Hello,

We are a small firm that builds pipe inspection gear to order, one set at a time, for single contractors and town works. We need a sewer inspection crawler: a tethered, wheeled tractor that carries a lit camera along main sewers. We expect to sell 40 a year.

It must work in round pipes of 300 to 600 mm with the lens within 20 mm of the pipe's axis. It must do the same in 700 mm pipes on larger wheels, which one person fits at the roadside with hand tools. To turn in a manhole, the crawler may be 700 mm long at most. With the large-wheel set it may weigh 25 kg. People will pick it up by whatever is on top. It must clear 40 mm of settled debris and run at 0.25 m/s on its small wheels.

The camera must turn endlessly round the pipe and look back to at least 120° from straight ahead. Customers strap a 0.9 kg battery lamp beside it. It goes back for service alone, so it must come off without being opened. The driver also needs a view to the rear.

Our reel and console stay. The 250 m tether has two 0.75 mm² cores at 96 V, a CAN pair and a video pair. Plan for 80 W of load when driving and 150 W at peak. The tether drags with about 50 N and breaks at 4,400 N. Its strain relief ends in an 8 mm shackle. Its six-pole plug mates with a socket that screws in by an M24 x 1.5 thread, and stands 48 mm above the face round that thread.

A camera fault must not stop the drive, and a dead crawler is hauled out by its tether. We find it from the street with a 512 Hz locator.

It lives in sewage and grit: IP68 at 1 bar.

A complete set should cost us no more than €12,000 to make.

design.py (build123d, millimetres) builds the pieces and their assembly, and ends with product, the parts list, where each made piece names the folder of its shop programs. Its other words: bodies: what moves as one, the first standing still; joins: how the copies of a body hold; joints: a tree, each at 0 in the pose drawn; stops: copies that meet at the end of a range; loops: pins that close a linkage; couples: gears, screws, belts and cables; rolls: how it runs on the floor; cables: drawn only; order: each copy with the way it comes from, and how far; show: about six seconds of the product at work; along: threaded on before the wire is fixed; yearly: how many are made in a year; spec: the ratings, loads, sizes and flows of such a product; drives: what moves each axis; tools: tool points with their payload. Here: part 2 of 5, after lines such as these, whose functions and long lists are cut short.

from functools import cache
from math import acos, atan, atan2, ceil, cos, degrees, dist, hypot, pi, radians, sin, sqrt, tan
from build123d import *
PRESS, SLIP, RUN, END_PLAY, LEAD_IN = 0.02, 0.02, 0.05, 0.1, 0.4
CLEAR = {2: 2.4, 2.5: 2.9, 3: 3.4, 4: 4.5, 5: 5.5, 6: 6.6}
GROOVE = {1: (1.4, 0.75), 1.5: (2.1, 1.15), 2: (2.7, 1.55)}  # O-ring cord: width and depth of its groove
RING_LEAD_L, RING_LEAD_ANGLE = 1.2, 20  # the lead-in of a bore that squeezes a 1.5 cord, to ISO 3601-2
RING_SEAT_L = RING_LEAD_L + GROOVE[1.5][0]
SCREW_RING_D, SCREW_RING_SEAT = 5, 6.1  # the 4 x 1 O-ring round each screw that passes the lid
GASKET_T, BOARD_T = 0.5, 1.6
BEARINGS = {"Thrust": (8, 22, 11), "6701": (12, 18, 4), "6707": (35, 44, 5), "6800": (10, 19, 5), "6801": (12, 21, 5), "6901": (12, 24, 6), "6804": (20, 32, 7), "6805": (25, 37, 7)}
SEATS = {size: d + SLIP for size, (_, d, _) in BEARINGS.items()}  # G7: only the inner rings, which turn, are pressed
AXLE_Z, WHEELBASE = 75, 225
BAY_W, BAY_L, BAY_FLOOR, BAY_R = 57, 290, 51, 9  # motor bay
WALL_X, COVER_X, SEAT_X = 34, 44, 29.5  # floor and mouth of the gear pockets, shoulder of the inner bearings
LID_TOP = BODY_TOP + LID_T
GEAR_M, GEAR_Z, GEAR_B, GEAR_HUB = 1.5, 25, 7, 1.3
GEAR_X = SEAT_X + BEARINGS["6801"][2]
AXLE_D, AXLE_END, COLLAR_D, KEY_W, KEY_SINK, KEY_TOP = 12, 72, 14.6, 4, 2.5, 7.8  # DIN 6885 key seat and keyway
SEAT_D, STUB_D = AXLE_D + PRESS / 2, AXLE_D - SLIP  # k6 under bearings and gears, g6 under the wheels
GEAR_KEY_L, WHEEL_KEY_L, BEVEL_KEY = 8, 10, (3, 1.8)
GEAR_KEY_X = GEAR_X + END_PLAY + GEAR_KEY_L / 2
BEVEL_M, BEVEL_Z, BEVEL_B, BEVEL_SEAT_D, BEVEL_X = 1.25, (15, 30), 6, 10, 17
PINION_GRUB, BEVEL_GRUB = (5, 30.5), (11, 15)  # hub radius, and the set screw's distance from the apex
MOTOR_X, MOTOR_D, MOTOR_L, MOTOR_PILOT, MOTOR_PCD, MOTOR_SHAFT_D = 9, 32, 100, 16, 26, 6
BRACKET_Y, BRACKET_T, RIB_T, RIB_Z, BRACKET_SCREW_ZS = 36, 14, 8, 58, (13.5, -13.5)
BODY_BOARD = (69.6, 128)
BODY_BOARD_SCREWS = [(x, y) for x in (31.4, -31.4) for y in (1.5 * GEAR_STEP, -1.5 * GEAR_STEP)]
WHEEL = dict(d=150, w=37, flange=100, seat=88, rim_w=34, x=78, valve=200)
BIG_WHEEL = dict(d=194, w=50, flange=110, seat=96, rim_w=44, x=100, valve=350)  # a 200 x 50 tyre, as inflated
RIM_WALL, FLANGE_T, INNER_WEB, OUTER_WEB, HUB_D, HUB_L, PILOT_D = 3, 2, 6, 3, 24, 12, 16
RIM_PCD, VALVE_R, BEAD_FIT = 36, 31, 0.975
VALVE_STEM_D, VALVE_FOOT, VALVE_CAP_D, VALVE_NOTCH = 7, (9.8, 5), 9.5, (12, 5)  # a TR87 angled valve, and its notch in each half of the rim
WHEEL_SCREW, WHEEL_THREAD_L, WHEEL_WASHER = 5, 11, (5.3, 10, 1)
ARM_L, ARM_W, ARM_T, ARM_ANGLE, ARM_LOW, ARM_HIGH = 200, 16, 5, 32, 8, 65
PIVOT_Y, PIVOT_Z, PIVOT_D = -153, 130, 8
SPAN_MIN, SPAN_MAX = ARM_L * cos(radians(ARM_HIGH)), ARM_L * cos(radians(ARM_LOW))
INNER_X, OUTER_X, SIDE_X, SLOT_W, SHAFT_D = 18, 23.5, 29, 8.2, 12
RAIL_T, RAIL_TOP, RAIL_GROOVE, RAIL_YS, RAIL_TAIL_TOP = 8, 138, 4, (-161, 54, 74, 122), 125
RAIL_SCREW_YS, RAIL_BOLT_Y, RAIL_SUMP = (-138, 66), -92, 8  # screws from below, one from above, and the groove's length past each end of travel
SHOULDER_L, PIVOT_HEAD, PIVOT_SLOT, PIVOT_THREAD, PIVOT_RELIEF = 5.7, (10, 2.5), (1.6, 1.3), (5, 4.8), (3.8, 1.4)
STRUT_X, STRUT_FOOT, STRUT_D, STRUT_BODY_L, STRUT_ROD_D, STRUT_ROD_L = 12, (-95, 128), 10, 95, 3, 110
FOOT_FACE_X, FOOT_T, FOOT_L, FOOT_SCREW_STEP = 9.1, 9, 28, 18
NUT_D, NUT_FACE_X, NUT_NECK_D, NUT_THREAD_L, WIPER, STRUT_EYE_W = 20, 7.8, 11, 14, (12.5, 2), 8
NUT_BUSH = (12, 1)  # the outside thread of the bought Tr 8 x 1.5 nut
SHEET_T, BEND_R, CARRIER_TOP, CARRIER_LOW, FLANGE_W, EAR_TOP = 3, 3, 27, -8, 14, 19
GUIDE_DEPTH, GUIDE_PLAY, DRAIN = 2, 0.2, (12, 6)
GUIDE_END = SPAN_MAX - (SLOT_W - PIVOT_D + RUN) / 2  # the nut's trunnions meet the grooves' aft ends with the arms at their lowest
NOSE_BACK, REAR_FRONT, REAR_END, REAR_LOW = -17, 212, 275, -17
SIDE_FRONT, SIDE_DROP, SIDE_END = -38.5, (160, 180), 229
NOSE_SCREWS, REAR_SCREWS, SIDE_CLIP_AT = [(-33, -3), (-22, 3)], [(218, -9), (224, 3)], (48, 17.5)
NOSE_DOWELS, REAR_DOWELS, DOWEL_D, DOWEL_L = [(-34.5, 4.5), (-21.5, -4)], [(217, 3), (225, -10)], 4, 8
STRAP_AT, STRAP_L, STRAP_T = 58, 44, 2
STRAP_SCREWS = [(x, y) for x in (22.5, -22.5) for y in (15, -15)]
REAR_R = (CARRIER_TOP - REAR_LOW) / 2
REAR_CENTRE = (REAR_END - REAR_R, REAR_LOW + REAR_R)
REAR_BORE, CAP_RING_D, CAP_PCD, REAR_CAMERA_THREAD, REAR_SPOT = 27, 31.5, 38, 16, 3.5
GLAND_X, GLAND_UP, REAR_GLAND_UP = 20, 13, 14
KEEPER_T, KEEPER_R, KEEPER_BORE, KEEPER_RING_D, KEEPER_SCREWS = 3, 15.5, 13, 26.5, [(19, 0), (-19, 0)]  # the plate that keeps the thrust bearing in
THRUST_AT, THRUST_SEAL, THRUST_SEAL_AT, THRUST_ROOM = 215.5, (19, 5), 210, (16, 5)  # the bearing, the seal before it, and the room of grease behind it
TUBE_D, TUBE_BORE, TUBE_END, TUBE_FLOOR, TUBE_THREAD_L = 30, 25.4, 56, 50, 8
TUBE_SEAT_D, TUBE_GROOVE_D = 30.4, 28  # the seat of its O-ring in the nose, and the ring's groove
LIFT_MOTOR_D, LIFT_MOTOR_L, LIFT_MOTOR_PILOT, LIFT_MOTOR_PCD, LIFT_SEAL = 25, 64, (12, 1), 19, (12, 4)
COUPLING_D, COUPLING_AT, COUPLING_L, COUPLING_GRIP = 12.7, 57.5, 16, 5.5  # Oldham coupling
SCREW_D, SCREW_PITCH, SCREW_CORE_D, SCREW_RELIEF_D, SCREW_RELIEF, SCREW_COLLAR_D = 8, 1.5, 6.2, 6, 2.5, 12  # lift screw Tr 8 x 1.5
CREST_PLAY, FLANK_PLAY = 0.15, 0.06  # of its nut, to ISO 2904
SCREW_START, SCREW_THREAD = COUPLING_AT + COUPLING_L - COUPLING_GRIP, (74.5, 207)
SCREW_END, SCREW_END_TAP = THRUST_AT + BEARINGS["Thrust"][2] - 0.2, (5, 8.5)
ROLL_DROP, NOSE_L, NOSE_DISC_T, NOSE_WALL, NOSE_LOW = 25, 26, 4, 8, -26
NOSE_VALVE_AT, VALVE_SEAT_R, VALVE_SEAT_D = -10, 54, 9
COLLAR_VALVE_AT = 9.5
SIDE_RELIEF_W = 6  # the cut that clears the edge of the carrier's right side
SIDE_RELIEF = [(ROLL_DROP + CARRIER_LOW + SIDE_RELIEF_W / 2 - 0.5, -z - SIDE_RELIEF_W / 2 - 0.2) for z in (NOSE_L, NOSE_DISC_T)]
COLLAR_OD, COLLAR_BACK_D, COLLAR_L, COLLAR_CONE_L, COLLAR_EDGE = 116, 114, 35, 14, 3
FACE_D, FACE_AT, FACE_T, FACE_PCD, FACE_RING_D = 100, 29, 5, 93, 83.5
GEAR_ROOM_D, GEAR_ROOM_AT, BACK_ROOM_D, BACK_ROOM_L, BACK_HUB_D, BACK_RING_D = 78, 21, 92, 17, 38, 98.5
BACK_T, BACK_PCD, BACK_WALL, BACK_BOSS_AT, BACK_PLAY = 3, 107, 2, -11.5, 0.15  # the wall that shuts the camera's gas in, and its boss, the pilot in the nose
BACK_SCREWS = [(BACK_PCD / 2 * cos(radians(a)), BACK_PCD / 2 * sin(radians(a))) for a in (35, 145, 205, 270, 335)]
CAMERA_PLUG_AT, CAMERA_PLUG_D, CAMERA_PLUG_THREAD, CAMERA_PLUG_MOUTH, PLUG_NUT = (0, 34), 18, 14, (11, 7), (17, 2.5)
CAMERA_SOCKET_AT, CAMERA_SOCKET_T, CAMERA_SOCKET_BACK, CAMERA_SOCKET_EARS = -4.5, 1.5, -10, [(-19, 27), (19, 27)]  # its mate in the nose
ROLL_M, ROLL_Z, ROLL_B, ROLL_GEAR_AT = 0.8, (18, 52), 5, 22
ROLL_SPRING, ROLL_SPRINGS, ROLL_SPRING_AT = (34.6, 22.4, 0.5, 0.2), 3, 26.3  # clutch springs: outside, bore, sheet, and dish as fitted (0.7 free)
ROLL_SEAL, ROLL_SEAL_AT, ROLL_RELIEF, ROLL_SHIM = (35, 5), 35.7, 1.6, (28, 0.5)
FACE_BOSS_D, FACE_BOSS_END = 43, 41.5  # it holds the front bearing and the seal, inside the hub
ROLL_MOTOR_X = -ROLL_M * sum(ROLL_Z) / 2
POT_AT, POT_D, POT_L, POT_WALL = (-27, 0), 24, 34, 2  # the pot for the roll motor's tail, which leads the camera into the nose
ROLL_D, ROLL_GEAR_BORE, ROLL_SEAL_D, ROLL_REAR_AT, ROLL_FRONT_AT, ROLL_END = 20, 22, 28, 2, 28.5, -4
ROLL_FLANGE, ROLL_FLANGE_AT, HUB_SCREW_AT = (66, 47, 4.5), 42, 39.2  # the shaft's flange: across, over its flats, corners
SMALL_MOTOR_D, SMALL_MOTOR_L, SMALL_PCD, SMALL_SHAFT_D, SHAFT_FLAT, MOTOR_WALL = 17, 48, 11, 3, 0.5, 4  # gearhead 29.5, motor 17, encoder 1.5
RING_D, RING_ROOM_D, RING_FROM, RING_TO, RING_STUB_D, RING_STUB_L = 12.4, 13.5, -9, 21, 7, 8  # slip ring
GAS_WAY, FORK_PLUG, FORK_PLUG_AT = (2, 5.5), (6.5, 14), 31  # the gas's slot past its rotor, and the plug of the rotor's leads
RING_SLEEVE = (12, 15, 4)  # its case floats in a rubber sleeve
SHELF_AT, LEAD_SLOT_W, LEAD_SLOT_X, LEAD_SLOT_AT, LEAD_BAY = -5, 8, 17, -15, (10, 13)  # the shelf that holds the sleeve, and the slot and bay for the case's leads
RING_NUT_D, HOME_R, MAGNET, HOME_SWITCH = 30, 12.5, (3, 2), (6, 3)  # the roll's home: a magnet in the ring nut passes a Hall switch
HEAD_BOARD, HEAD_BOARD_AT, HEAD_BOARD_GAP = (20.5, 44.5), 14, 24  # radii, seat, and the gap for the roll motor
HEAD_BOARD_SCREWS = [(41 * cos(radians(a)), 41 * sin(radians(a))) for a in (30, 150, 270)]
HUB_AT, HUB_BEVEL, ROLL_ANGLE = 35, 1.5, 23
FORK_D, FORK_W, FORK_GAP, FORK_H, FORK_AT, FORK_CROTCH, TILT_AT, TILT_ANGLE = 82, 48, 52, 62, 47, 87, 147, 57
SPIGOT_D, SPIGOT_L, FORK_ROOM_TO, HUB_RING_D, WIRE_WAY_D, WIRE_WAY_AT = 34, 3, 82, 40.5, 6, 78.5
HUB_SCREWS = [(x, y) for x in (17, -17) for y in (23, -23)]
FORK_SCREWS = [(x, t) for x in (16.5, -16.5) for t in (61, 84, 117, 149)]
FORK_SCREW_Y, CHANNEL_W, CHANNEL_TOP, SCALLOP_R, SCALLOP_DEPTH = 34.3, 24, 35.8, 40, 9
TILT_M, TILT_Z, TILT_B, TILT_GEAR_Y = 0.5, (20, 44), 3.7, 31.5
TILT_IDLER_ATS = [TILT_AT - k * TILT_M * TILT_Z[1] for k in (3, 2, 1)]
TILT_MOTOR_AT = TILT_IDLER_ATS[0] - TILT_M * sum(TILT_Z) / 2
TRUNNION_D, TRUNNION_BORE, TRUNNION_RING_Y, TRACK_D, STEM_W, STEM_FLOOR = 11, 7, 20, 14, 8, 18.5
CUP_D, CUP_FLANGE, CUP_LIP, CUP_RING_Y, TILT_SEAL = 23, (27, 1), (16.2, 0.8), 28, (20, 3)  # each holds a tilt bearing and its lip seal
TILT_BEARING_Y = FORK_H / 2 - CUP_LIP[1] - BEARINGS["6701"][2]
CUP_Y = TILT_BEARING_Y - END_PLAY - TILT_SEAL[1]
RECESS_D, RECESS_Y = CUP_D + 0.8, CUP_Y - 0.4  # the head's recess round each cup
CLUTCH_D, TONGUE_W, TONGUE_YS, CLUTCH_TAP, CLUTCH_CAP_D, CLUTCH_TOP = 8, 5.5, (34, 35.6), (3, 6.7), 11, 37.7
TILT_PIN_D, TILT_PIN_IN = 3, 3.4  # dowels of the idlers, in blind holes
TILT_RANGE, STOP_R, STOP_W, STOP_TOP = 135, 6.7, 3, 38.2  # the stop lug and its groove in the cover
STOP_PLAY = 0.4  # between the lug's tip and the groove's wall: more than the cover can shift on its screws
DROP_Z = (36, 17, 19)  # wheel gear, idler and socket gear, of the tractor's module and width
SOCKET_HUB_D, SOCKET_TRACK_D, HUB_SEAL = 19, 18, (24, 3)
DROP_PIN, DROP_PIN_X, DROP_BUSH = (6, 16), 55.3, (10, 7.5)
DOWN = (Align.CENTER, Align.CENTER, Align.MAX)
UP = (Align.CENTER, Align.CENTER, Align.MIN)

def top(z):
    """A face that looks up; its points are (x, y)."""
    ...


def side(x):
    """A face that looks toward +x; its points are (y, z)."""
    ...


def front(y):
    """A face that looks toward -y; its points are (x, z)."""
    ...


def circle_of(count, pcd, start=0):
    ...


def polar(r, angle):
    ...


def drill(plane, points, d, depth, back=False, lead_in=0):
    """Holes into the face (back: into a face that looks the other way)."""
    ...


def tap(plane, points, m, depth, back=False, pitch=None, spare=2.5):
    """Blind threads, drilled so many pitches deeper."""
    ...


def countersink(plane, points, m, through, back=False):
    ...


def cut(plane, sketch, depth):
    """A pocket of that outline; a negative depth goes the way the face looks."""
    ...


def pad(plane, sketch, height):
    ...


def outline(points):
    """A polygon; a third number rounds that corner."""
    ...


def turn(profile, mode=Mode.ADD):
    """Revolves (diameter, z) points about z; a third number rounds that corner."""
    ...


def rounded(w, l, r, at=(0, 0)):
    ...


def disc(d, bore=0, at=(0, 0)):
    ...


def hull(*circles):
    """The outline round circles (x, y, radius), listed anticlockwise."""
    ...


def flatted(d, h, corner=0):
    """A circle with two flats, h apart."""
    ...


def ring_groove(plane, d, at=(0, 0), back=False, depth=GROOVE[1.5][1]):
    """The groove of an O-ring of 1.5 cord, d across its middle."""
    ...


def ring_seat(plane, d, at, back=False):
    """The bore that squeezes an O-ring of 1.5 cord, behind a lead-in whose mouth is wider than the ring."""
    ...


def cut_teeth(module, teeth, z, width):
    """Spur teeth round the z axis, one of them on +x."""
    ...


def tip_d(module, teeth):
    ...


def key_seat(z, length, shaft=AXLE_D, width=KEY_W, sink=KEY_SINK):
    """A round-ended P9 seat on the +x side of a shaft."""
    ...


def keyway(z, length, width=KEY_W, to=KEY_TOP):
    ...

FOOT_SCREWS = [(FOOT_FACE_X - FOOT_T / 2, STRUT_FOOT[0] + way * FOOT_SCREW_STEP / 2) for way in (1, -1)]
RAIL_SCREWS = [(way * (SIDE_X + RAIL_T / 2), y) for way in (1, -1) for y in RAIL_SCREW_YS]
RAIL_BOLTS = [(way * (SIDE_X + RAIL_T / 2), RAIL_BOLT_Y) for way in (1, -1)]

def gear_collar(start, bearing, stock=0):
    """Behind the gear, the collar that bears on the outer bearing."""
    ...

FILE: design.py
def stub_axle(gear, bearing, end, stock):
    """Inner bearing, keyed gear, outer bearing, seal and wheel. The seal's track is hardened, and stock is left there to grind."""
    start, track_end = gear - BEARINGS["6801"][2], end - HUB_L - 1
    with BuildPart() as p:
        stub = [(SEAT_D + 2 * stock, track_end), (STUB_D, track_end + 0.5), (STUB_D, end - 0.8), (AXLE_D - 1, end), (0, end)]
        turn([(0, start), (AXLE_D - 1, start), (SEAT_D, start + 0.5), *gear_collar(gear + GEAR_HUB + GEAR_B, bearing, stock), *stub])
        tap(top(end), [(0, 0)], WHEEL_SCREW, WHEEL_THREAD_L)
        key_seat(gear + END_PLAY + GEAR_KEY_L / 2, GEAR_KEY_L)
        key_seat(end - HUB_L / 2, WHEEL_KEY_L)
    return p.part


AXLE = (GEAR_X, COVER_X, AXLE_END)


def make_axle():
    return stub_axle(*AXLE, 0)


BEVEL_KEY_X = (BEVEL_X + SEAT_X) / 2


def make_cross_shaft():
    end, start = COVER_X + BEARINGS["6801"][2], BEVEL_X + 0.2
    with BuildPart() as p:
        seat = [(BEVEL_SEAT_D - 0.8, start), (BEVEL_SEAT_D, start + 0.4), (BEVEL_SEAT_D, SEAT_X), (AXLE_D - 0.6, SEAT_X), (SEAT_D, SEAT_X + 0.3)]
        turn([(0, start), *seat, *gear_collar(GEAR_X + GEAR_HUB + GEAR_B, COVER_X), (SEAT_D, end - 0.5), (AXLE_D - 1, end), (0, end)])
        key_seat(GEAR_KEY_X, GEAR_KEY_L)
        key_seat(BEVEL_KEY_X, WHEEL_KEY_L, BEVEL_SEAT_D, *BEVEL_KEY)
    return p.part


def gear_blank(module, teeth, bore, z, width, hubs=(), hub_d=0, edge=0.3):
    """A disc from z, with a hub of these lengths before and behind it."""
    d, (before, behind), edge = tip_d(module, teeth), hubs or (0, 0), min(edge, bore / 15)
    low, high = z - before, z + width + behind
    start = [(hub_d, low), (hub_d, z)] if before else []
    end = [(hub_d, z + width), (hub_d, high)] if behind else []
    with BuildPart() as p:
        turn([(bore, low + edge), (bore + 2 * edge, low), *start, (d, z), (d, z + width), *end, (bore + 2 * edge, high), (bore, high - edge)])
    return p.part


def drive_gear_blank():
    return gear_blank(GEAR_M, GEAR_Z, AXLE_D, GEAR_X + GEAR_HUB, GEAR_B, (GEAR_HUB, 0), COLLAR_D + 2)


def make_drive_gear():
    with BuildPart() as p:
        add(drive_gear_blank())
        keyway(GEAR_X, GEAR_HUB + GEAR_B)
        cut_teeth(GEAR_M, GEAR_Z, GEAR_X + GEAR_HUB, GEAR_B)
    return p.part


def idler_blank():
    return gear_blank(GEAR_M, GEAR_Z, AXLE_D, GEAR_X + GEAR_HUB, GEAR_B)


def make_idler():
    with BuildPart() as p:
        add(idler_blank())
        cut_teeth(GEAR_M, GEAR_Z, GEAR_X + GEAR_HUB, GEAR_B)
    return p.part


MOTOR_HOLES = tuple(circle_of(4, MOTOR_PCD, 45))


def make_motor_bracket():
    """Built about the motor's shaft, with z from the gearhead's face toward the pinion."""
    wall, half = MOTOR_X - BAY_W / 2, AXLE_Z - RIB_Z
    with BuildPart() as p:
        pad(top(0), outline([(wall, -half, 0.5), (half, -half, 3), (half, half, 3), (wall, half, 0.5)]), BRACKET_T)
        drill(top(0), [(0, 0)], MOTOR_PILOT, BRACKET_T, back=True, lead_in=LEAD_IN)
        drill(top(BRACKET_T), [(0, 0)], SEATS["6800"], BEARINGS["6800"][2], lead_in=LEAD_IN)
        drill(top(BRACKET_T), MOTOR_HOLES, CLEAR[3], BRACKET_T)
        drill(front(half), [(0, BRACKET_Y - PINION_GRUB[1])], 4, half, back=True)  # the way to the pinion's set screw
        tap(side(wall), [(z, RIB_T / 2) for z in BRACKET_SCREW_ZS], 3, 7.3, back=True)
    return p.part


def make_body_board():
    with BuildPart() as p:
        pad(top(0), rounded(*BODY_BOARD, 2), BOARD_T)
        drill(top(BOARD_T), BODY_BOARD_SCREWS, 2.7, BOARD_T)
    return p.part


# ---------------------------------------------------------------- wheels: z runs outward from the joint of the rim's halves


def rim_lip(way, flange, seat, rim_w):
    edge = way * rim_w / 2
    return [(seat - 0.8, 0), (seat, way * 0.4), (seat, edge - way * FLANGE_T), (flange, edge - way * FLANGE_T, 0.6), (flange, edge, 1)]


def rim_screws(valve):
    return circle_of(3, RIM_PCD, valve + 60)


def valve_way(seat, valve):
    """The two ends of the valve's notch."""
    return [polar(r, radians(valve)) for r in (VALVE_R, seat / 2 + VALVE_NOTCH[0])]


def valve_notch(seat, valve):
    return hull(*[(*at, VALVE_NOTCH[0] / 2) for at in valve_way(seat, valve)])


def inner_rim(flange, seat, rim_w, valve, **_):
    """The half with the hub: a keyed bore for the 12 axle, whose end bears on its floor."""
    dish, hub_end = seat - 2 * RIM_WALL, -INNER_WEB - HUB_L
    with BuildPart() as p:
        pilot = [(CLEAR[WHEEL_SCREW], OUTER_WEB + 0.2), (PILOT_D - 1, OUTER_WEB + 0.2), (PILOT_D - RUN, OUTER_WEB - 0.3), (PILOT_D - RUN, 0)]
        inside = [(dish + 2, -rim_w / 2), (dish, 1 - rim_w / 2), (dish, -INNER_WEB), (HUB_D, -INNER_WEB), (HUB_D, hub_end)]
        turn([*pilot, *rim_lip(-1, flange, seat, rim_w), *inside, (AXLE_D + 0.8, hub_end), (AXLE_D, hub_end + 0.4), (AXLE_D, -INNER_WEB), (CLEAR[WHEEL_SCREW], -INNER_WEB)])
        # The keyway is end-milled into the blind bore
        cut(top(hub_end), hull((0, 0, KEY_W / 2), (KEY_TOP, 0, KEY_W / 2)), -HUB_L)
        drill(top(0), rim_screws(valve), 4, INNER_WEB)
        cut(top(0), valve_notch(seat, valve), VALVE_NOTCH[1])
    return p.part


def outer_rim(flange, seat, rim_w, valve, **_):
    dish = seat - 2 * RIM_WALL
    with BuildPart() as p:
        turn([(PILOT_D, 0.4), (PILOT_D + 0.8, 0), *rim_lip(1, flange, seat, rim_w), (dish + 2, rim_w / 2, 4), (dish - 6, OUTER_WEB, 3), (PILOT_D, OUTER_WEB)])
        drill(top(OUTER_WEB), rim_screws(valve), CLEAR[4], OUTER_WEB)
        cut(top(0), valve_notch(seat, valve), -VALVE_NOTCH[1])
    return p.part


def make_inner_rim():
    return inner_rim(**WHEEL)


def make_outer_rim():
    return outer_rim(**WHEEL)


def make_big_inner_rim():
    return inner_rim(**BIG_WHEEL)


def make_big_outer_rim():
    return outer_rim(**BIG_WHEEL)


# ---------------------------------------------------------------- lift


def sealed_taps(points):
    """Blind M3 threads in a face that stands on the lid, each with the seat of its O-ring."""
    tap(top(LID_TOP), points, 3, 7, back=True)
    drill(top(LID_TOP), points, SCREW_RING_SEAT, GROOVE[1][1], back=True)


def make_left_rail():
    nose, knee, low, end = RAIL_YS
    with BuildPart() as p:
        pad(side(SIDE_X), outline([(nose, LID_TOP), (end, LID_TOP), (end, RAIL_TAIL_TOP, 3), (low, RAIL_TAIL_TOP, 10), (knee, RAIL_TOP, 10), (nose, RAIL_TOP, 8)]), RAIL_T)
        drill(side(SIDE_X), [(PIVOT_Y, PIVOT_Z)], PIVOT_D, RAIL_T, back=True, lead_in=LEAD_IN)
        # The slide's groove runs on into a drain at each end, which lets out the silt that the shaft pushes before it
        fore, aft = PIVOT_Y + SPAN_MIN - RAIL_SUMP, PIVOT_Y + SPAN_MAX + RAIL_SUMP
        for one, other in (((fore, PIVOT_Z), (aft, PIVOT_Z)), *[((y, PIVOT_Z), (y, LID_TOP)) for y in (fore, aft)]):
            cut(side(SIDE_X), hull((*one, SLOT_W / 2), (*other, SLOT_W / 2)), -RAIL_GROOVE)
        sealed_taps(RAIL_SCREWS[: len(RAIL_SCREW_YS)])
        drill(top(RAIL_TOP), RAIL_BOLTS[:1], CLEAR[3], RAIL_TOP - LID_TOP)
        drill(top(LID_TOP), RAIL_BOLTS[:1], SCREW_RING_SEAT, GROOVE[1][1], back=True)
    return p.part


def make_right_rail():
    with BuildPart() as p:
        add(mirror(make_left_rail(), Plane.YZ, mode=Mode.PRIVATE))
    return p.part


def arm_outline():
    return hull((0, 0, ARM_W / 2), (ARM_L, 0, ARM_W / 2))


def arm(tapped):
    """A lift arm with three holes: one tapped M5 for a pivot screw, two reamed."""
    with BuildPart() as p:
        pad(top(0), arm_outline(), ARM_T)
        for x in (0, ARM_L / 2, ARM_L):
            drill(top(ARM_T), [(x, 0)], 5 if x == tapped else PIVOT_D, ARM_T)
    return p.part


def make_inner_arm():
    return arm(ARM_L / 2)


def make_outer_arm():
    return arm(0)


def foot_shaft(arm_x, end):
    """Carries a pair of arms on knurled press seats, and runs in the rails."""
    half = [(SHAFT_D, arm_x - 0.4), (SHAFT_D - 0.8, arm_x), (PIVOT_D + PRESS, arm_x), (PIVOT_D + PRESS, arm_x + ARM_T - 0.2), (PIVOT_D - RUN, arm_x + ARM_T)]
    half += [(PIVOT_D - RUN, end - 0.4), (PIVOT_D - RUN - 0.8, end), (0, end)]
    with BuildPart() as p:
        turn(half + [(d, -z) for d, z in reversed(half)])
    return p.part


def make_pivot_shaft():
    return foot_shaft(INNER_X, SIDE_X + RAIL_T)


def make_slide_shaft():
    return foot_shaft(OUTER_X, SIDE_X + RAIL_GROOVE - 0.3)


def make_pivot_screw():
    """A slotted shoulder screw: its shoulder seats on z = 0."""
    (head, high), (m, length), (core, relief), neck = PIVOT_HEAD, PIVOT_THREAD, PIVOT_RELIEF, PIVOT_D - RUN
    with BuildPart() as p:
        thread = [(0, -length), (core, -length), (m, (m - core) / 2 - length), (m, -relief), (core, -relief), (core, 0)]
        turn([*thread, (neck, 0), (neck, SHOULDER_L), (head, SHOULDER_L), (head, SHOULDER_L + high - 0.5), (head - 1, SHOULDER_L + high), (0, SHOULDER_L + high)])
        with Locations((0, 0, SHOULDER_L + high)):
            Box(2 * head, *PIVOT_SLOT, align=DOWN, mode=Mode.SUBTRACT)
    return p.part


def spacer(d, length, shaft=PIVOT_D):
    with BuildPart() as p:
        turn([(shaft + 0.1, 0), (d - 0.6, 0), (d, 0.3), (d, length - 0.3), (d - 0.6, length), (shaft + 0.1, length)])
    return p.part


def make_arm_spacer():
    return spacer(13, SIDE_X - INNER_X - ARM_T - 0.4)


def make_pivot_washer():
    return spacer(14, OUTER_X + ARM_T + SHOULDER_L - SIDE_X - SHEET_T - 2 * END_PLAY)


def make_lift_nut():
    """Holds the screw's nut between two trunnions, which carry the inner arms and slide in the carrier. The orange lead passes its neck; a greased felt ring at each end wipes the screw."""
    pin, end, far = PIVOT_D - RUN, SIDE_X + GUIDE_DEPTH - GUIDE_PLAY, 0.2 - INNER_X
    with BuildPart() as p:
        barrel = [(NUT_NECK_D, far), (NUT_NECK_D, -NUT_FACE_X), (NUT_D - 1, -NUT_FACE_X), (NUT_D, 0.5 - NUT_FACE_X), (NUT_D, NUT_FACE_X - 0.5), (NUT_D - 1, NUT_FACE_X)]
        turn([(0, -end), (pin - 0.4, -end), (pin, 0.2 - end), (pin, far), *barrel, (pin, NUT_FACE_X), (pin, end - 0.2), (pin - 0.4, end), (0, end)])
        drill(side(NUT_D / 2), [(0, 0)], NUT_BUSH[0], NUT_D)
        for way in (1, -1):
            drill(side(way * NUT_D / 2), [(0, 0)], WIPER[0], (NUT_D - NUT_THREAD_L) / 2, back=way < 0)
        drill(front(NUT_D / 2), [(0, 0)], 3, NUT_D / 2, back=True)  # for the set screw that locks the nut
    return p.part


def cut_trapezoid(floor, mouth, start, length, play=0):
    """The groove of a right-hand Tr 8 x 1.5 thread (ISO 2904) between two diameters; it passes +x at z = start."""
    middle = SCREW_D - SCREW_PITCH / 2
    half = lambda d, way: (SCREW_PITCH / 2 + play + way * abs(d - middle) * tan(radians(15))) / 2
    section = Plane.XZ * outline([(floor / 2, -half(floor, -1)), (mouth / 2, -half(mouth, 1)), (mouth / 2, half(mouth, 1)), (floor / 2, half(floor, -1))])
    groove = Solid.sweep(section.face(), Edge.make_helix(SCREW_PITCH, SCREW_PITCH, middle / 2), is_frenet=True)
    add([Pos(0, 0, start + k * SCREW_PITCH) * groove for k in range(-1, ceil(length / SCREW_PITCH))], mode=Mode.SUBTRACT)


def make_screw_nut():
    with BuildPart() as p:
        pad(top(0), disc(NUT_BUSH[0], SCREW_CORE_D + 2 * CREST_PLAY), NUT_THREAD_L)
        cut_trapezoid(SCREW_D + 2 * CREST_PLAY, SCREW_CORE_D, 0, NUT_THREAD_L, FLANK_PLAY)
    return p.part


def lift_screw_blank(stock):
    """Built with z aft from the carrier's pivots: a flatted end for the coupling, and a collar that the thrust bearing is clamped against.
    The collar is the seal's track: it is hardened, and stock is left there to grind."""
    (start, end), collar, journal, track = SCREW_THREAD, SCREW_THREAD[1] + SCREW_RELIEF, BEARINGS["Thrust"][0] + PRESS / 4, SCREW_COLLAR_D + 2 * stock
    with BuildPart() as p:
        nose = [(0, SCREW_START), (MOTOR_SHAFT_D - 0.6, SCREW_START), (MOTOR_SHAFT_D, SCREW_START + 0.3), (MOTOR_SHAFT_D, start - 1), (SCREW_D, start)]
        tail = [(track - 1, collar), (track, collar + 0.8), (track, THRUST_AT), (journal, THRUST_AT), (journal, SCREW_END - 0.3), (journal - 0.6, SCREW_END), (0, SCREW_END)]
        turn([*nose, (SCREW_D, end), (SCREW_RELIEF_D, end), (SCREW_RELIEF_D, collar), *tail])
        tap(top(SCREW_END), [(0, 0)], *SCREW_END_TAP)
        with Locations((0, MOTOR_SHAFT_D / 2, SCREW_START)):
            Box(SCREW_D, 2 * SHAFT_FLAT, COUPLING_GRIP - 0.5, align=UP, mode=Mode.SUBTRACT)
    return p.part


def make_lift_screw():
    start, end = SCREW_THREAD
    with BuildPart() as p:
        add(lift_screw_blank(0))
        cut_trapezoid(SCREW_CORE_D, SCREW_D + 2 * CREST_PLAY, start - SCREW_PITCH / 2, end - start + SCREW_PITCH)
    return p.part


def make_strut_foot():
    y, z, half = *STRUT_FOOT, FOOT_L / 2
    with BuildPart() as p:
        pad(side(FOOT_FACE_X - FOOT_T), outline([(y - half, LID_TOP), (y + half, LID_TOP), (y + half, z, 2), (y + 5, z + 5, 4), (y - 5, z + 5, 4), (y - half, z, 2)]), FOOT_T)
        drill(side(FOOT_FACE_X), [STRUT_FOOT], 5, FOOT_T)
        sealed_taps(FOOT_SCREWS)
    return p.part


# ---------------------------------------------------------------- carrier: built about its front pivots

FLANGE_YS = (NOSE_BACK + 0.5, REAR_FRONT - 0.5)


def side_outline(high):
    """The carrier's side as cut, with its flange reaching up to that height."""
    fore, aft = FLANGE_YS
    ears = [(SIDE_END, EAR_TOP, 2), (aft, EAR_TOP), (aft, high), (fore, high), (fore, EAR_TOP), (SIDE_FRONT, EAR_TOP, 2)]
    with BuildSketch() as s:
        add(outline([(SIDE_FRONT, CARRIER_LOW, 2), (SIDE_DROP[0], CARRIER_LOW, 20), (SIDE_DROP[1], REAR_LOW, 20), (SIDE_END, REAR_LOW, 2), *ears]))
        add(rounded(*DRAIN, 1.5, (SPAN_MAX - DRAIN[0], 0)), mode=Mode.SUBTRACT)
        with Locations(*NOSE_SCREWS, *REAR_SCREWS):
            Circle(CLEAR[4] / 2, mode=Mode.SUBTRACT)
    return s.sketch


def carrier_side():
    outside, bend = SIDE_X + SHEET_T, CARRIER_TOP - SHEET_T - BEND_R
    under, edge = CARRIER_TOP - SHEET_T, outside - FLANGE_W
    with BuildPart() as p:
        pad(side(SIDE_X), side_outline(bend - 1), SHEET_T)
        flange = [(SIDE_X, bend - 1), (outside, bend - 1), (outside, CARRIER_TOP, BEND_R + SHEET_T), (edge, CARRIER_TOP), (edge, under), (SIDE_X, under, BEND_R)]
        pad(front(FLANGE_YS[1]), outline(flange), FLANGE_YS[1] - FLANGE_YS[0])
        drill(side(outside), [(0, 0)], PIVOT_D, SHEET_T)
        drill(side(outside), NOSE_DOWELS + REAR_DOWELS, DOWEL_D + SLIP, SHEET_T)
        cut(side(SIDE_X), hull((SPAN_MIN, 0, SLOT_W / 2), (GUIDE_END, 0, SLOT_W / 2)), -GUIDE_DEPTH)  # the lift nut's guide
        drill(top(CARRIER_TOP), [(x, STRAP_AT + y) for x, y in STRAP_SCREWS if x > 0], 3, SHEET_T)
    return p.part


def make_left_side():
    with BuildPart() as p:
        add(carrier_side())
        drill(side(SIDE_X + SHEET_T), [SIDE_CLIP_AT], CLEAR[3], SHEET_T)
    return p.part


def make_right_side():
    with BuildPart() as p:
        add(mirror(carrier_side(), Plane.YZ, mode=Mode.PRIVATE))
    return p.part


def make_strap():
    with BuildPart() as p:
        pad(top(0), rounded(2 * SIDE_X - 2, STRAP_L, 3), STRAP_T)
        cut(top(STRAP_T), hull((-4, -6, 6), (-4, 8, 6)), STRAP_T)
        drill(top(STRAP_T), STRAP_SCREWS, CLEAR[3], STRAP_T)
    return p.part


CAP_SCREWS = circle_of(4, CAP_PCD, 45)


def make_rear_housing():
    """Takes the lift screw's thrust and holds the reversing camera."""
    (y, z), seat_l = REAR_CENTRE, THRUST_AT + BEARINGS["Thrust"][2] - REAR_FRONT
    with BuildPart() as p:
        pad(side(-SIDE_X), outline([(REAR_FRONT, REAR_LOW, 1), (y, REAR_LOW), (y, CARRIER_TOP), (REAR_FRONT, CARRIER_TOP, 1)]) + disc(2 * REAR_R, at=REAR_CENTRE), 2 * SIDE_X)
        drill(side(SIDE_X), [REAR_CENTRE], REAR_BORE, 2 * SIDE_X)
        for x, back in ((SIDE_X, False), (-SIDE_X, True)):
            ring_groove(side(x), CAP_RING_D, REAR_CENTRE, back)
            tap(side(x), [(y + a, z + b) for a, b in CAP_SCREWS], 2, 4.5, back)
            tap(side(x), REAR_SCREWS, 4, 7, back)
            drill(side(x), REAR_DOWELS, DOWEL_D - PRESS, DOWEL_L - SHEET_T, back)
        # Thrust bearing, cable way and camera
        drill(front(REAR_FRONT), [(0, 0)], SEATS["Thrust"], seat_l, lead_in=LEAD_IN)
        drill(front(REAR_FRONT), [(0, 0)], THRUST_ROOM[0], seat_l + THRUST_ROOM[1])
        ring_groove(front(REAR_FRONT), KEEPER_RING_D)
        tap(front(REAR_FRONT), KEEPER_SCREWS, 3, 6.3)
        tap(front(REAR_FRONT), [(GLAND_X, REAR_GLAND_UP)], 8, 7.5, pitch=1)
        drill(front(REAR_FRONT), [(GLAND_X, REAR_GLAND_UP)], 5, y - REAR_FRONT)
        drill(front(REAR_END), [(0, z)], REAR_CAMERA_THREAD + 7, REAR_SPOT, back=True)
        drill(front(REAR_END), [(0, z)], REAR_CAMERA_THREAD, REAR_R, back=True)
    return p.part


def keeper_outline():
    (left, right), middle = [(*at, 4.5) for at in KEEPER_SCREWS], (0, 0, KEEPER_R)
    return hull(left, middle, right, middle)


def make_bearing_plate():
    """Its spigot clamps the thrust bearing against the 1200 N that pull the screw forward when the crawler is carried by its carrier. The seal goes in from inside, against a lip."""
    face = REAR_FRONT - KEEPER_T
    with BuildPart() as p:
        pad(top(face), keeper_outline(), KEEPER_T)
        pad(top(REAR_FRONT), disc(SEATS["Thrust"] - RUN), THRUST_AT - REAR_FRONT)
        drill(top(THRUST_AT), [(0, 0)], THRUST_SEAL[0], THRUST_AT - THRUST_SEAL_AT, lead_in=0.3)
        drill(top(THRUST_AT), [(0, 0)], KEEPER_BORE, THRUST_AT - face)
        countersink(top(face), KEEPER_SCREWS, 3, KEEPER_T, back=True)
    return p.part


def make_rear_cap():
    with BuildPart() as p:
        turn([(0, 0), (2 * REAR_R, 0), (2 * REAR_R, SHEET_T - 0.3), (2 * REAR_R - 0.6, SHEET_T), (0, SHEET_T)])
        countersink(top(SHEET_T), CAP_SCREWS, 2, SHEET_T)
    return p.part


LIFT_MOTOR_HOLES = tuple(circle_of(3, LIFT_MOTOR_PCD, 30))
TUBE_START, LIFT_SEAL_AT = NOSE_BACK - TUBE_THREAD_L, TUBE_FLOOR + LIFT_MOTOR_PILOT[1]
TUBE_GROOVE = (NOSE_BACK - RING_SEAT_L, NOSE_BACK - RING_LEAD_L)

def make_motor_tube():
    """Built with z aft from the carrier's pivots; screwed into the nose with an M30 x 1 thread. The seal lies captive between a lip and the motor's pilot."""
    with BuildPart() as p:
        one, other = TUBE_GROOVE
        thread = [(TUBE_D - 1.4, TUBE_START), (TUBE_D, TUBE_START + 0.7), (TUBE_D, one), (TUBE_GROOVE_D, one), (TUBE_GROOVE_D, other), (TUBE_D, other)]
        outside = [(TUBE_D, NOSE_BACK), (TUBE_D + 4, NOSE_BACK), (TUBE_D + 4, NOSE_BACK + 3), (TUBE_D, NOSE_BACK + 5), (TUBE_D, TUBE_END - 1), (TUBE_D - 2, TUBE_END)]
        d, lip = LIFT_SEAL[0], LIFT_SEAL_AT + LIFT_SEAL[1]
        seal = [(MOTOR_SHAFT_D + 1, TUBE_END), (MOTOR_SHAFT_D + 1, lip), (d, lip), (d, TUBE_FLOOR + 0.3), (d + 0.6, TUBE_FLOOR)]
        turn([*thread, *outside, *seal, (TUBE_BORE, TUBE_FLOOR), (TUBE_BORE, TUBE_START)])
        drill(top(TUBE_END), LIFT_MOTOR_HOLES, CLEAR[3], TUBE_END - TUBE_FLOOR)
    return p.part


# ---------------------------------------------------------------- collar: z runs forward along the roll axis, y up

GLANDS = [(way * GLAND_X, ROLL_DROP + GLAND_UP) for way in (1, -1)]
SMALL_HOLES = tuple(circle_of(2, SMALL_PCD))
FACE_SCREWS = circle_of(6, FACE_PCD)
ROLL_THREAD_END, ROLL_TRACK_AT = ROLL_REAR_AT - 0.5, ROLL_FRONT_AT + BEARINGS["6805"][2]
WALL_SCREWS, HOME_AT = circle_of(5, BACK_PCD, 90), (0, HOME_R)
BOSS_FLOOR, POT_RING_D = BACK_BOSS_AT - 0.2, POT_D + 1
POT_SEAT_D, POT_STEP_AT = POT_D + 2 * GROOVE[1.5][1], BOSS_FLOOR - RING_LEAD_L


def back_well(more=0):
    """The room in the collar's back: round the leads that pass the collar's hub, the ring nut and the roll motor."""
    leads, hub = (LEAD_BAY[0], 0, LEAD_BAY[1] + more), (0, 0, BACK_HUB_D / 2 + 1 + more)
    return hull(leads, hub, (*POT_AT, POT_D / 2 + more), hub)


def lead_slot(more=0):
    return hull((0, 0, LEAD_SLOT_W / 2 + more), (LEAD_SLOT_X, 0, LEAD_SLOT_W / 2 + more))


def make_nose():
    """Ties the carrier's sides together and holds the socket that the camera plugs into."""
    floor, boss, corner = NOSE_L - NOSE_WALL, POT_D + 10, 4.2
    arch = [(*GLANDS[0], corner), (*CAMERA_PLUG_AT, CAMERA_PLUG_D / 2 + 2), (*GLANDS[1], corner)]
    with BuildPart() as p:
        pad(top(-NOSE_DISC_T), disc(COLLAR_BACK_D), NOSE_DISC_T)
        with BuildSketch() as block:
            add(rounded(2 * SIDE_X, COLLAR_OD, 16, (0, NOSE_LOW + COLLAR_OD / 2)) & disc(COLLAR_BACK_D))
            add(hull((*POT_AT, boss / 2), (16 - SIDE_X, NOSE_LOW + 16, 16)))
            fillet(block.vertices().sort_by_distance((-SIDE_X, boss / 2, 0))[0], 6.2)
        pad(top(-NOSE_L), block.sketch, NOSE_L - NOSE_DISC_T)
        cut(side(-SIDE_X), hull(*[(*at, SIDE_RELIEF_W / 2) for at in SIDE_RELIEF]), SIDE_RELIEF_W)
        # The seat of the valve that fills the nose and the motor tube with gas
        drill(front(COLLAR_OD / 2), [(0, NOSE_VALVE_AT)], VALVE_SEAT_D, COLLAR_OD / 2 - VALVE_SEAT_R, back=True)
        drill(front(VALVE_SEAT_R), [(0, NOSE_VALVE_AT)], 5, VALVE_SEAT_R - ROLL_DROP, back=True)
        # The seats of the camera's boss, of its pot with an O-ring, and of the socket; room for the wires
        cut(top(0), back_well(BACK_WALL + BACK_PLAY), -BOSS_FLOOR)
        cut(top(0), rounded(TUBE_D + 1, TUBE_D + 1, corner, (0, ROLL_DROP)) + hull(*arch) + lead_slot(BACK_WALL + 0.5), floor)
        drill(top(0), [POT_AT], POT_D + 0.2, NOSE_L)
        ring_seat(top(BOSS_FLOOR), POT_SEAT_D, POT_AT)
        cut(top(0), hull(*arch, *[(*at, corner) for at in CAMERA_SOCKET_EARS]), -CAMERA_SOCKET_AT)
        tap(top(CAMERA_SOCKET_AT), CAMERA_SOCKET_EARS, 2.5, 5.3)
        ring_groove(top(0), BACK_RING_D)
        drill(top(-NOSE_L), [(0, ROLL_DROP)], TUBE_D, NOSE_WALL, back=True)
        ring_seat(top(-NOSE_L), TUBE_SEAT_D, (0, ROLL_DROP), back=True)
        drill(top(-NOSE_L), GLANDS, 8, NOSE_WALL, back=True)
        drill(top(0), BACK_SCREWS, CLEAR[3], NOSE_DISC_T)
        screws, dowels = [[(ROLL_DROP + up, NOSE_BACK - NOSE_L - aft) for aft, up in places] for places in (NOSE_SCREWS, NOSE_DOWELS)]
        for x, back in ((SIDE_X, False), (-SIDE_X, True)):
            tap(side(x), screws, 4, 7, back)
            drill(side(x), dowels, DOWEL_D - PRESS, DOWEL_L - SHEET_T, back)
    return p.part


def make_collar_back():
    """Stays on the collar, so that the camera comes off the nose shut and under gas."""
    with BuildPart() as p:
        pad(top(0), disc(COLLAR_BACK_D), BACK_T)
        pad(top(BACK_BOSS_AT), back_well(BACK_WALL), -BACK_BOSS_AT)
        pad(top(LEAD_SLOT_AT - BACK_WALL), lead_slot(BACK_WALL), BACK_WALL - LEAD_SLOT_AT)
        pad(top(-POT_L), disc(POT_D, at=POT_AT), POT_L)
        pad(top(POT_STEP_AT), disc(POT_SEAT_D - 2 * BACK_PLAY, at=POT_AT), -POT_STEP_AT)  # keeps the pot's O-ring past the nose's lead-in
        chamfer(p.edges().group_by(Axis.Z)[0], 1)
        cut(top(BACK_T), back_well(), BACK_T - SHELF_AT)
        drill(top(0), [POT_AT], POT_D - 2 * POT_WALL, POT_L - POT_WALL)
        drill(top(SHELF_AT), [(0, 0)], RING_SLEEVE[1] - 0.1, SHELF_AT - RING_FROM + 0.5, lead_in=LEAD_IN)
        cut(top(SHELF_AT), lead_slot(), SHELF_AT - LEAD_SLOT_AT)
        drill(top(SHELF_AT), [HOME_AT], HOME_SWITCH[0] + 0.1, HOME_SWITCH[1])
        drill(top(BACK_T), [CAMERA_PLUG_AT], CAMERA_PLUG_THREAD + 0.2, BACK_T)
        drill(top(BACK_T), BACK_SCREWS, CLEAR[3], BACK_T)
        countersink(top(0), WALL_SCREWS, 2.5, BACK_T, back=True)
    return p.part


def collar_blank():
    """The rear bearing goes in from the front, onto a lip that takes knocks on the camera's nose."""
    seat, mouth = SEATS["6804"], ROLL_REAR_AT + BEARINGS["6804"][2]
    with BuildPart() as p:
        outside = [(BACK_HUB_D, 0), (BACK_HUB_D, BACK_T), (COLLAR_BACK_D, BACK_T), (COLLAR_OD, COLLAR_CONE_L), (COLLAR_OD, COLLAR_L - COLLAR_EDGE), (COLLAR_OD - 2 * COLLAR_EDGE, COLLAR_L)]
        rooms = [(FACE_D + 2, COLLAR_L), (FACE_D, COLLAR_L - 1), (FACE_D, FACE_AT), (GEAR_ROOM_D, FACE_AT), (GEAR_ROOM_D, GEAR_ROOM_AT)]
        turn([*outside, *rooms, (seat + 0.8, GEAR_ROOM_AT), (seat + 0.8, mouth + 1), (seat, mouth), (seat, ROLL_REAR_AT), (seat - 2, ROLL_REAR_AT), (seat - 2, 0)])
    return p.part


def make_collar():
    with BuildPart() as p:
        add(collar_blank())
        # The board's room with three pads, and the seats of the roll motor and the gas valve
        cut(top(0), disc(BACK_ROOM_D, BACK_HUB_D), -HEAD_BOARD_AT)
        with BuildSketch() as floor:
            add(disc(BACK_ROOM_D, BACK_HUB_D))
            with Locations(*[(1.04 * x, 1.04 * y) for x, y in HEAD_BOARD_SCREWS]):
                Circle(5, mode=Mode.SUBTRACT)
            fillet(floor.vertices().filter_by(lambda v: hypot(v.X, v.Y) > BACK_HUB_D and abs(v.Y) > 1), 4.2)
        cut(top(HEAD_BOARD_AT), floor.sketch, HEAD_BOARD_AT - BACK_ROOM_L)
        tap(top(HEAD_BOARD_AT), HEAD_BOARD_SCREWS, 2.5, 5.2, back=True)
        drill(top(GEAR_ROOM_AT), [(ROLL_MOTOR_X, 0)], 5, MOTOR_WALL)
        countersink(top(GEAR_ROOM_AT), [(ROLL_MOTOR_X, y) for y, _ in SMALL_HOLES], 2, MOTOR_WALL)
        drill(side(-COLLAR_OD / 2), [(0, COLLAR_VALVE_AT)], VALVE_SEAT_D, COLLAR_OD / 2 - VALVE_SEAT_R, back=True)
        drill(side(-VALVE_SEAT_R), [(0, COLLAR_VALVE_AT)], 5, VALVE_SEAT_R - HEAD_BOARD[1], back=True)
        ring_groove(top(BACK_T), BACK_RING_D, back=True)
        ring_groove(top(FACE_AT), FACE_RING_D)
        tap(top(BACK_T), BACK_SCREWS, 3, 10, back=True)
        tap(top(BACK_T), WALL_SCREWS, 2.5, 6, back=True)
        tap(top(FACE_AT), FACE_SCREWS, 2.5, 6)
    return p.part


def make_collar_face():
    """The end shield of the roll joint: the seal goes in from inside against a lip, and the front bearing shuts it in."""
    end, d, (seal, width), bore, seat, shoulder = FACE_AT + FACE_T, FACE_D - RUN, ROLL_SEAL, ROLL_SEAL_D + 1, SEATS["6805"], ROLL_TRACK_AT + END_PLAY
    with BuildPart() as p:
        boss = [(FACE_BOSS_D, end), (FACE_BOSS_D, FACE_BOSS_END - 0.5), (FACE_BOSS_D - 1, FACE_BOSS_END), (bore, FACE_BOSS_END), (bore, ROLL_SEAL_AT + width)]
        seats = [(seal, ROLL_SEAL_AT + width), (seal, shoulder + 0.3), (seal + 0.4, shoulder), (seat, shoulder), (seat, FACE_AT + 0.3), (seat + 0.6, FACE_AT)]
        turn([(d - 1, FACE_AT), (d, FACE_AT + 0.5), (d, end), *boss, *seats])
        countersink(top(end), FACE_SCREWS, 2.5, FACE_T)
    return p.part


def make_head_board():
    inner, outer = HEAD_BOARD
    with BuildPart() as p:
        with BuildSketch() as s:
            add(disc(2 * outer, 2 * inner))
            Rectangle(outer, HEAD_BOARD_GAP, align=(Align.MIN, Align.CENTER), mode=Mode.SUBTRACT)
        extrude(s.sketch, amount=BOARD_T)
        drill(top(BOARD_T), HEAD_BOARD_SCREWS, 2.7, BOARD_T)
    return p.part


RING_WEB = (RING_TO + 0.5, RING_TO + RING_STUB_L)


def roll_shaft_blank(stock):
    """Hollow, for the slip ring, its plug and the gas; M20 x 1 for the ring nut. The seal's track is hardened, and stock is left there to grind."""
    seat, gear, front_seat, track = ROLL_D + PRESS / 2, ROLL_GEAR_BORE - RUN, BEARINGS["6805"][0] + PRESS / 2, ROLL_SEAL_D + 2 * stock
    start, core, step, pilot, end = ROLL_THREAD_END + ROLL_RELIEF, ROLL_D - ROLL_RELIEF, ROLL_FRONT_AT + 0.2, SPIGOT_D - RUN, FORK_AT + SPIGOT_L
    with BuildPart() as p:
        thread = [(ROLL_D - 1.4, ROLL_END), (ROLL_D, ROLL_END + 0.7), (ROLL_D, ROLL_THREAD_END), (core, ROLL_THREAD_END), (core, start)]
        clutch = [(seat, start), (seat, GEAR_ROOM_AT), (gear - 0.4, GEAR_ROOM_AT), (gear, GEAR_ROOM_AT + 0.2), (gear, step)]
        seats = [(front_seat - 0.6, step), (front_seat, step + 0.3), (front_seat, ROLL_TRACK_AT), (ROLL_SEAL_D - 0.8, ROLL_TRACK_AT), (track, ROLL_TRACK_AT + 0.8 + 2 * stock), (track, ROLL_FLANGE_AT)]
        flange = [(ROLL_FLANGE[0], ROLL_FLANGE_AT), (ROLL_FLANGE[0], FORK_AT), (pilot, FORK_AT), (pilot, end - 0.5), (pilot - 1, end)]
        web = [(RING_ROOM_D, RING_WEB[1]), (RING_STUB_D, RING_WEB[1]), (RING_STUB_D, RING_WEB[0]), (RING_ROOM_D, RING_WEB[0])]
        turn([*thread, *clutch, *seats, *flange, (pilot - 5, end), (pilot - 5, FORK_AT), (RING_ROOM_D + 2, FORK_AT), (RING_ROOM_D, FORK_AT - 1), *web, (RING_ROOM_D, ROLL_END)])
    return p.part


def roll_flange(play=0):
    d, flats, corner = ROLL_FLANGE
    return Rot(0, 0, 90) * flatted(d + 2 * play, flats + 2 * play, corner)


def make_roll_shaft():
    """In one with the flange that the fork is screwed to. Its bearings, 26.5 apart, bear 450 N across the faceplate."""
    with BuildPart() as p:
        add(roll_shaft_blank(0))
        cut(top(FORK_AT), disc(FORK_D) - roll_flange(), FORK_AT - ROLL_FLANGE_AT)
        drill(top(FORK_AT), HUB_SCREWS, CLEAR[4], FORK_AT - ROLL_FLANGE_AT)
        keyway(RING_WEB[0], RING_WEB[1] - RING_WEB[0], *GAS_WAY)
    return p.part


def make_roll_spacer():
    """The ring nut clamps it and the rear bearing against the shaft's shoulder; the gear slips on its end."""
    return spacer(ROLL_D + 4.5, GEAR_ROOM_AT - ROLL_REAR_AT - BEARINGS["6804"][2], ROLL_D)


MAGNET_AT = polar(HOME_R, radians(45))


def make_ring_nut():
    with BuildPart() as p:
        rim = [(RING_NUT_D - 1, ROLL_END), (RING_NUT_D, ROLL_END + 0.5), (RING_NUT_D, ROLL_REAR_AT - 2.5)]
        turn([(ROLL_D, ROLL_END), *rim, (23.5, ROLL_REAR_AT - 1), (23.5, ROLL_REAR_AT), (ROLL_D, ROLL_REAR_AT)])
        drill(top(ROLL_END), circle_of(4, 2 * HOME_R), 2, 2.5, back=True)
        drill(top(ROLL_END), [MAGNET_AT], MAGNET[0] + RUN, MAGNET[1], back=True)
    return p.part


def roll_gear_blank():
    face = ROLL_GEAR_AT + ROLL_B
    with BuildPart() as p:
        add(gear_blank(ROLL_M, ROLL_Z[1], ROLL_GEAR_BORE, ROLL_GEAR_AT, ROLL_B, (ROLL_GEAR_AT - GEAR_ROOM_AT, 0), 23.8, edge=0.1))
        drill(top(face), [(0, 0)], ROLL_SPRING[0] + 0.6, face - ROLL_SPRING_AT)
    return p.part


def make_roll_gear():
    """Loose on its shaft: three nested disc springs press it on the spacer with 350 N, and it slips from 1.2 N m."""
    with BuildPart() as p:
        add(roll_gear_blank())
        cut_teeth(ROLL_M, ROLL_Z[1], ROLL_GEAR_AT, ROLL_B)
    return p.part


def plain_gear_blank(module, teeth, bore, width):
    return gear_blank(module, teeth, bore, 0, width)


def plain_gear(module, teeth, bore, width):
    with BuildPart() as p:
        add(plain_gear_blank(module, teeth, bore, width))
        cut_teeth(module, teeth, 0, width)
    return p.part


PINION_BORE, PINION_FLAT = SMALL_SHAFT_D + 2 * SLIP, SMALL_SHAFT_D / 2 - SHAFT_FLAT + SLIP
ROLL_PINION, TILT_PINION = (ROLL_M, ROLL_Z[0], ROLL_B), (TILT_M, TILT_Z[0], TILT_B)
TILT_IDLER = (TILT_M, TILT_Z[1], TILT_PIN_D + RUN, TILT_B)
DROP_IDLER, SOCKET_GEAR = (GEAR_M, DROP_Z[1], DROP_BUSH[0], GEAR_B), (GEAR_M, DROP_Z[2], SOCKET_HUB_D, GEAR_B)


def pinion(module, teeth, width):
    """Its D-shaped bore is bonded onto the flat of a gear motor's 3 shaft."""
    with BuildPart() as p:
        pad(top(0), disc(tip_d(module, teeth)), width)
        cut_teeth(module, teeth, 0, width)
        cut(top(width), disc(PINION_BORE) - rounded(4, 2, 0.1, (0, PINION_FLAT + 1)), width)
    return p.part


def make_roll_pinion():
    return pinion(*ROLL_PINION)


def make_roll_hub():
    """It covers the shaft's flange, and its narrow, greased gap keeps grit from the seal."""
    bore, end = FACE_BOSS_D + 1, FORK_AT - 0.2
    with BuildPart() as p:
        turn([(bore + 1, HUB_AT), (FORK_D - 2 * HUB_BEVEL, HUB_AT), (FORK_D, HUB_AT + HUB_BEVEL), (FORK_D, end - 1), (FORK_D - 2, end), (bore, end), (bore, HUB_AT + 0.5)])
        cut(top(end), roll_flange(RUN), end - ROLL_FLANGE_AT)
        drill(top(HUB_AT), HUB_SCREWS, CLEAR[4], FORK_AT - HUB_AT, back=True)
        drill(top(HUB_AT), HUB_SCREWS, 7.5, HUB_SCREW_AT - HUB_AT, back=True)
    return p.part


# ---------------------------------------------------------------- fork and head: y runs along the tilt axis


def fork_outline():
    half = FORK_W / 2
    return outline([(-half, FORK_AT), (half, FORK_AT), (half, TILT_AT), (-half, TILT_AT)]) + disc(FORK_W, at=(0, TILT_AT))


def channel():
    return hull((0, TILT_MOTOR_AT, CHANNEL_W / 2), (0, TILT_AT, CHANNEL_W / 2))


def make_fork():
    half, arm_t = FORK_H / 2, (FORK_H - FORK_GAP) / 2
    with BuildPart() as p:
        pad(front(half), fork_outline(), FORK_H)
        cut(side(FORK_W / 2), rounded(FORK_GAP, 2 * TILT_AT, 5.5, (0, FORK_CROTCH + TILT_AT)), FORK_W)
        # A scallop on each edge of the crotch clears the view at full tilt
        for way in (1, -1):
            slope = Pos(way * FORK_W / 2, 0, FORK_CROTCH) * Rot(0, way * 45, 0) * Pos(0, 0, SCALLOP_R - SCALLOP_DEPTH / 1.5) * Rot(0, 90, 0)
            cut(Plane(slope).offset(SCALLOP_DEPTH), flatted(2 * SCALLOP_R, FORK_GAP - 6), 2 * SCALLOP_DEPTH)
        # The tilt motor's room, the wires' way and the seats of the bearing cups
        drill(top(FORK_AT), [(0, 0)], SPIGOT_D, FORK_ROOM_TO - FORK_AT, back=True, lead_in=LEAD_IN)
        ring_groove(top(FORK_AT), HUB_RING_D, back=True)
        tap(top(FORK_AT), HUB_SCREWS, 4, 9.3, back=True)
        drill(front(-half), [(0, TILT_MOTOR_AT)], SMALL_MOTOR_D + 1, FORK_H - MOTOR_WALL)
        drill(front(-half), [(0, WIRE_WAY_AT)], WIRE_WAY_D, half)
        drill(front(half), [(0, TILT_MOTOR_AT)], 5, MOTOR_WALL, back=True)
        countersink(front(half), [(x, TILT_MOTOR_AT) for x, _ in SMALL_HOLES], 2, MOTOR_WALL, back=True)
        drill(front(half), [(0, at) for at in TILT_IDLER_ATS], TILT_PIN_D - PRESS, TILT_PIN_IN, back=True)
        for y, back in ((half, True), (-half, False)):
            drill(front(y), [(0, TILT_AT)], CUP_FLANGE[0] + 0.2, CUP_FLANGE[1], back)
            drill(front(y - CUP_FLANGE[1] * (1 if back else -1)), [(0, TILT_AT)], CUP_D, arm_t - CUP_FLANGE[1], back, lead_in=LEAD_IN)
            drill(front(y), [q for q in FORK_SCREWS if q[1] > FORK_CROTCH + 8], 2.5, arm_t, back)
            tap(front(y), [q for q in FORK_SCREWS if q[1] < FORK_CROTCH + 8], 2.5, 5.5, back)
    return p.part


COVER_SEAT = FORK_H / 2 + 0.85 * GASKET_T


def stop_groove():
    """Room for the clutch cap, and the arc in which its lug runs."""
    reach = TILT_RANGE - degrees((STOP_PLAY - END_PLAY) / STOP_R)
    with BuildSketch() as s:
        SlotArc(CenterArc((0, TILT_AT), STOP_R, 90 - reach, 2 * reach, mode=Mode.PRIVATE), STOP_W + 2 * STOP_PLAY)
        add(disc(2 * STOP_R, at=(0, TILT_AT)))
    return s.sketch


def make_fork_cover():
    """A slice of the camera's round body with a domed nose; hollow for the gears or the wires."""
    with BuildPart() as p:
        turn([(0, FORK_AT + 0.2), (FORK_D, FORK_AT + 0.2), (FORK_D, TILT_AT), (0, TILT_AT)])
        with Locations((0, 0, TILT_AT)):
            Sphere(FORK_D / 2, arc_size1=0, align=UP)
        extrude(front(COVER_SEAT) * fork_outline(), amount=FORK_D / 2, dir=(0, 1, 0), mode=Mode.INTERSECT)
        cut(front(COVER_SEAT), channel(), CHANNEL_TOP - COVER_SEAT)
        cut(front(CHANNEL_TOP), stop_groove(), STOP_TOP - CHANNEL_TOP)
        drill(front(COVER_SEAT), FORK_SCREWS, CLEAR[2.5], FORK_D / 2)
        drill(front(FORK_SCREW_Y), FORK_SCREWS, 5, FORK_D / 2)
    return p.part


def make_fork_gasket():
    with BuildPart() as p:
        pad(top(0), fork_outline() - channel(), GASKET_T)
        drill(top(GASKET_T), FORK_SCREWS, CLEAR[2.5], GASKET_T)
    return p.part


def make_bearing_cup():
    """Slides over its trunnion with bearing and lip seal; the fork cover holds its flange down."""
    (flange, rim), (lip, _), (seal, _), (width, depth) = CUP_FLANGE, CUP_LIP, TILT_SEAL, GROOVE[1]
    d, seat, end, floor = CUP_D - SLIP, SEATS["6701"], FORK_H / 2, TILT_BEARING_Y + BEARINGS["6701"][2]
    with BuildPart() as p:
        inside = [(lip, end), (lip, floor), (seat, floor), (seat, TILT_BEARING_Y + 0.2), (seat + 0.6, TILT_BEARING_Y - END_PLAY), (seal, TILT_BEARING_Y - END_PLAY), (seal, CUP_Y + 0.3), (seal + 0.6, CUP_Y)]
        turn([(d - 0.6, CUP_Y), (d, CUP_Y + 0.3), (d, end - rim), (flange, end - rim), (flange, end), *inside])
        cut(top(CUP_RING_Y + width / 2), disc(d + 1, CUP_D - 2 * depth), width)
    return p.part


def trunnion_profile(start, stock):
    """The stem, and the seal's track: its two shoulders bear on the head and on the bearing, and so centre the head. It is hardened, and stock is left there to grind."""
    stem = TRUNNION_D + 2 * PRESS
    track = [(TRACK_D + 2 * stock, RECESS_Y), (TRACK_D + 2 * stock, TILT_BEARING_Y - 0.5 - stock), (TRACK_D - 0.6, TILT_BEARING_Y)]
    return [(stem - 0.8, start), (stem, start + 0.4), (stem, RECESS_Y), *track, (SEAT_D, TILT_BEARING_Y), (SEAT_D, TILT_GEAR_Y - 0.3), (SEAT_D - 0.6, TILT_GEAR_Y)]


def tilt_shaft_blank(stock):
    start, end = STEM_FLOOR + 0.2, TONGUE_YS[1]
    with BuildPart() as p:
        turn([(0, start), *trunnion_profile(start, stock), (CLUTCH_D - RUN, TILT_GEAR_Y), (CLUTCH_D - RUN, end), (0, end)])
        tap(top(end), [(0, 0)], *CLUTCH_TAP)
    return p.part
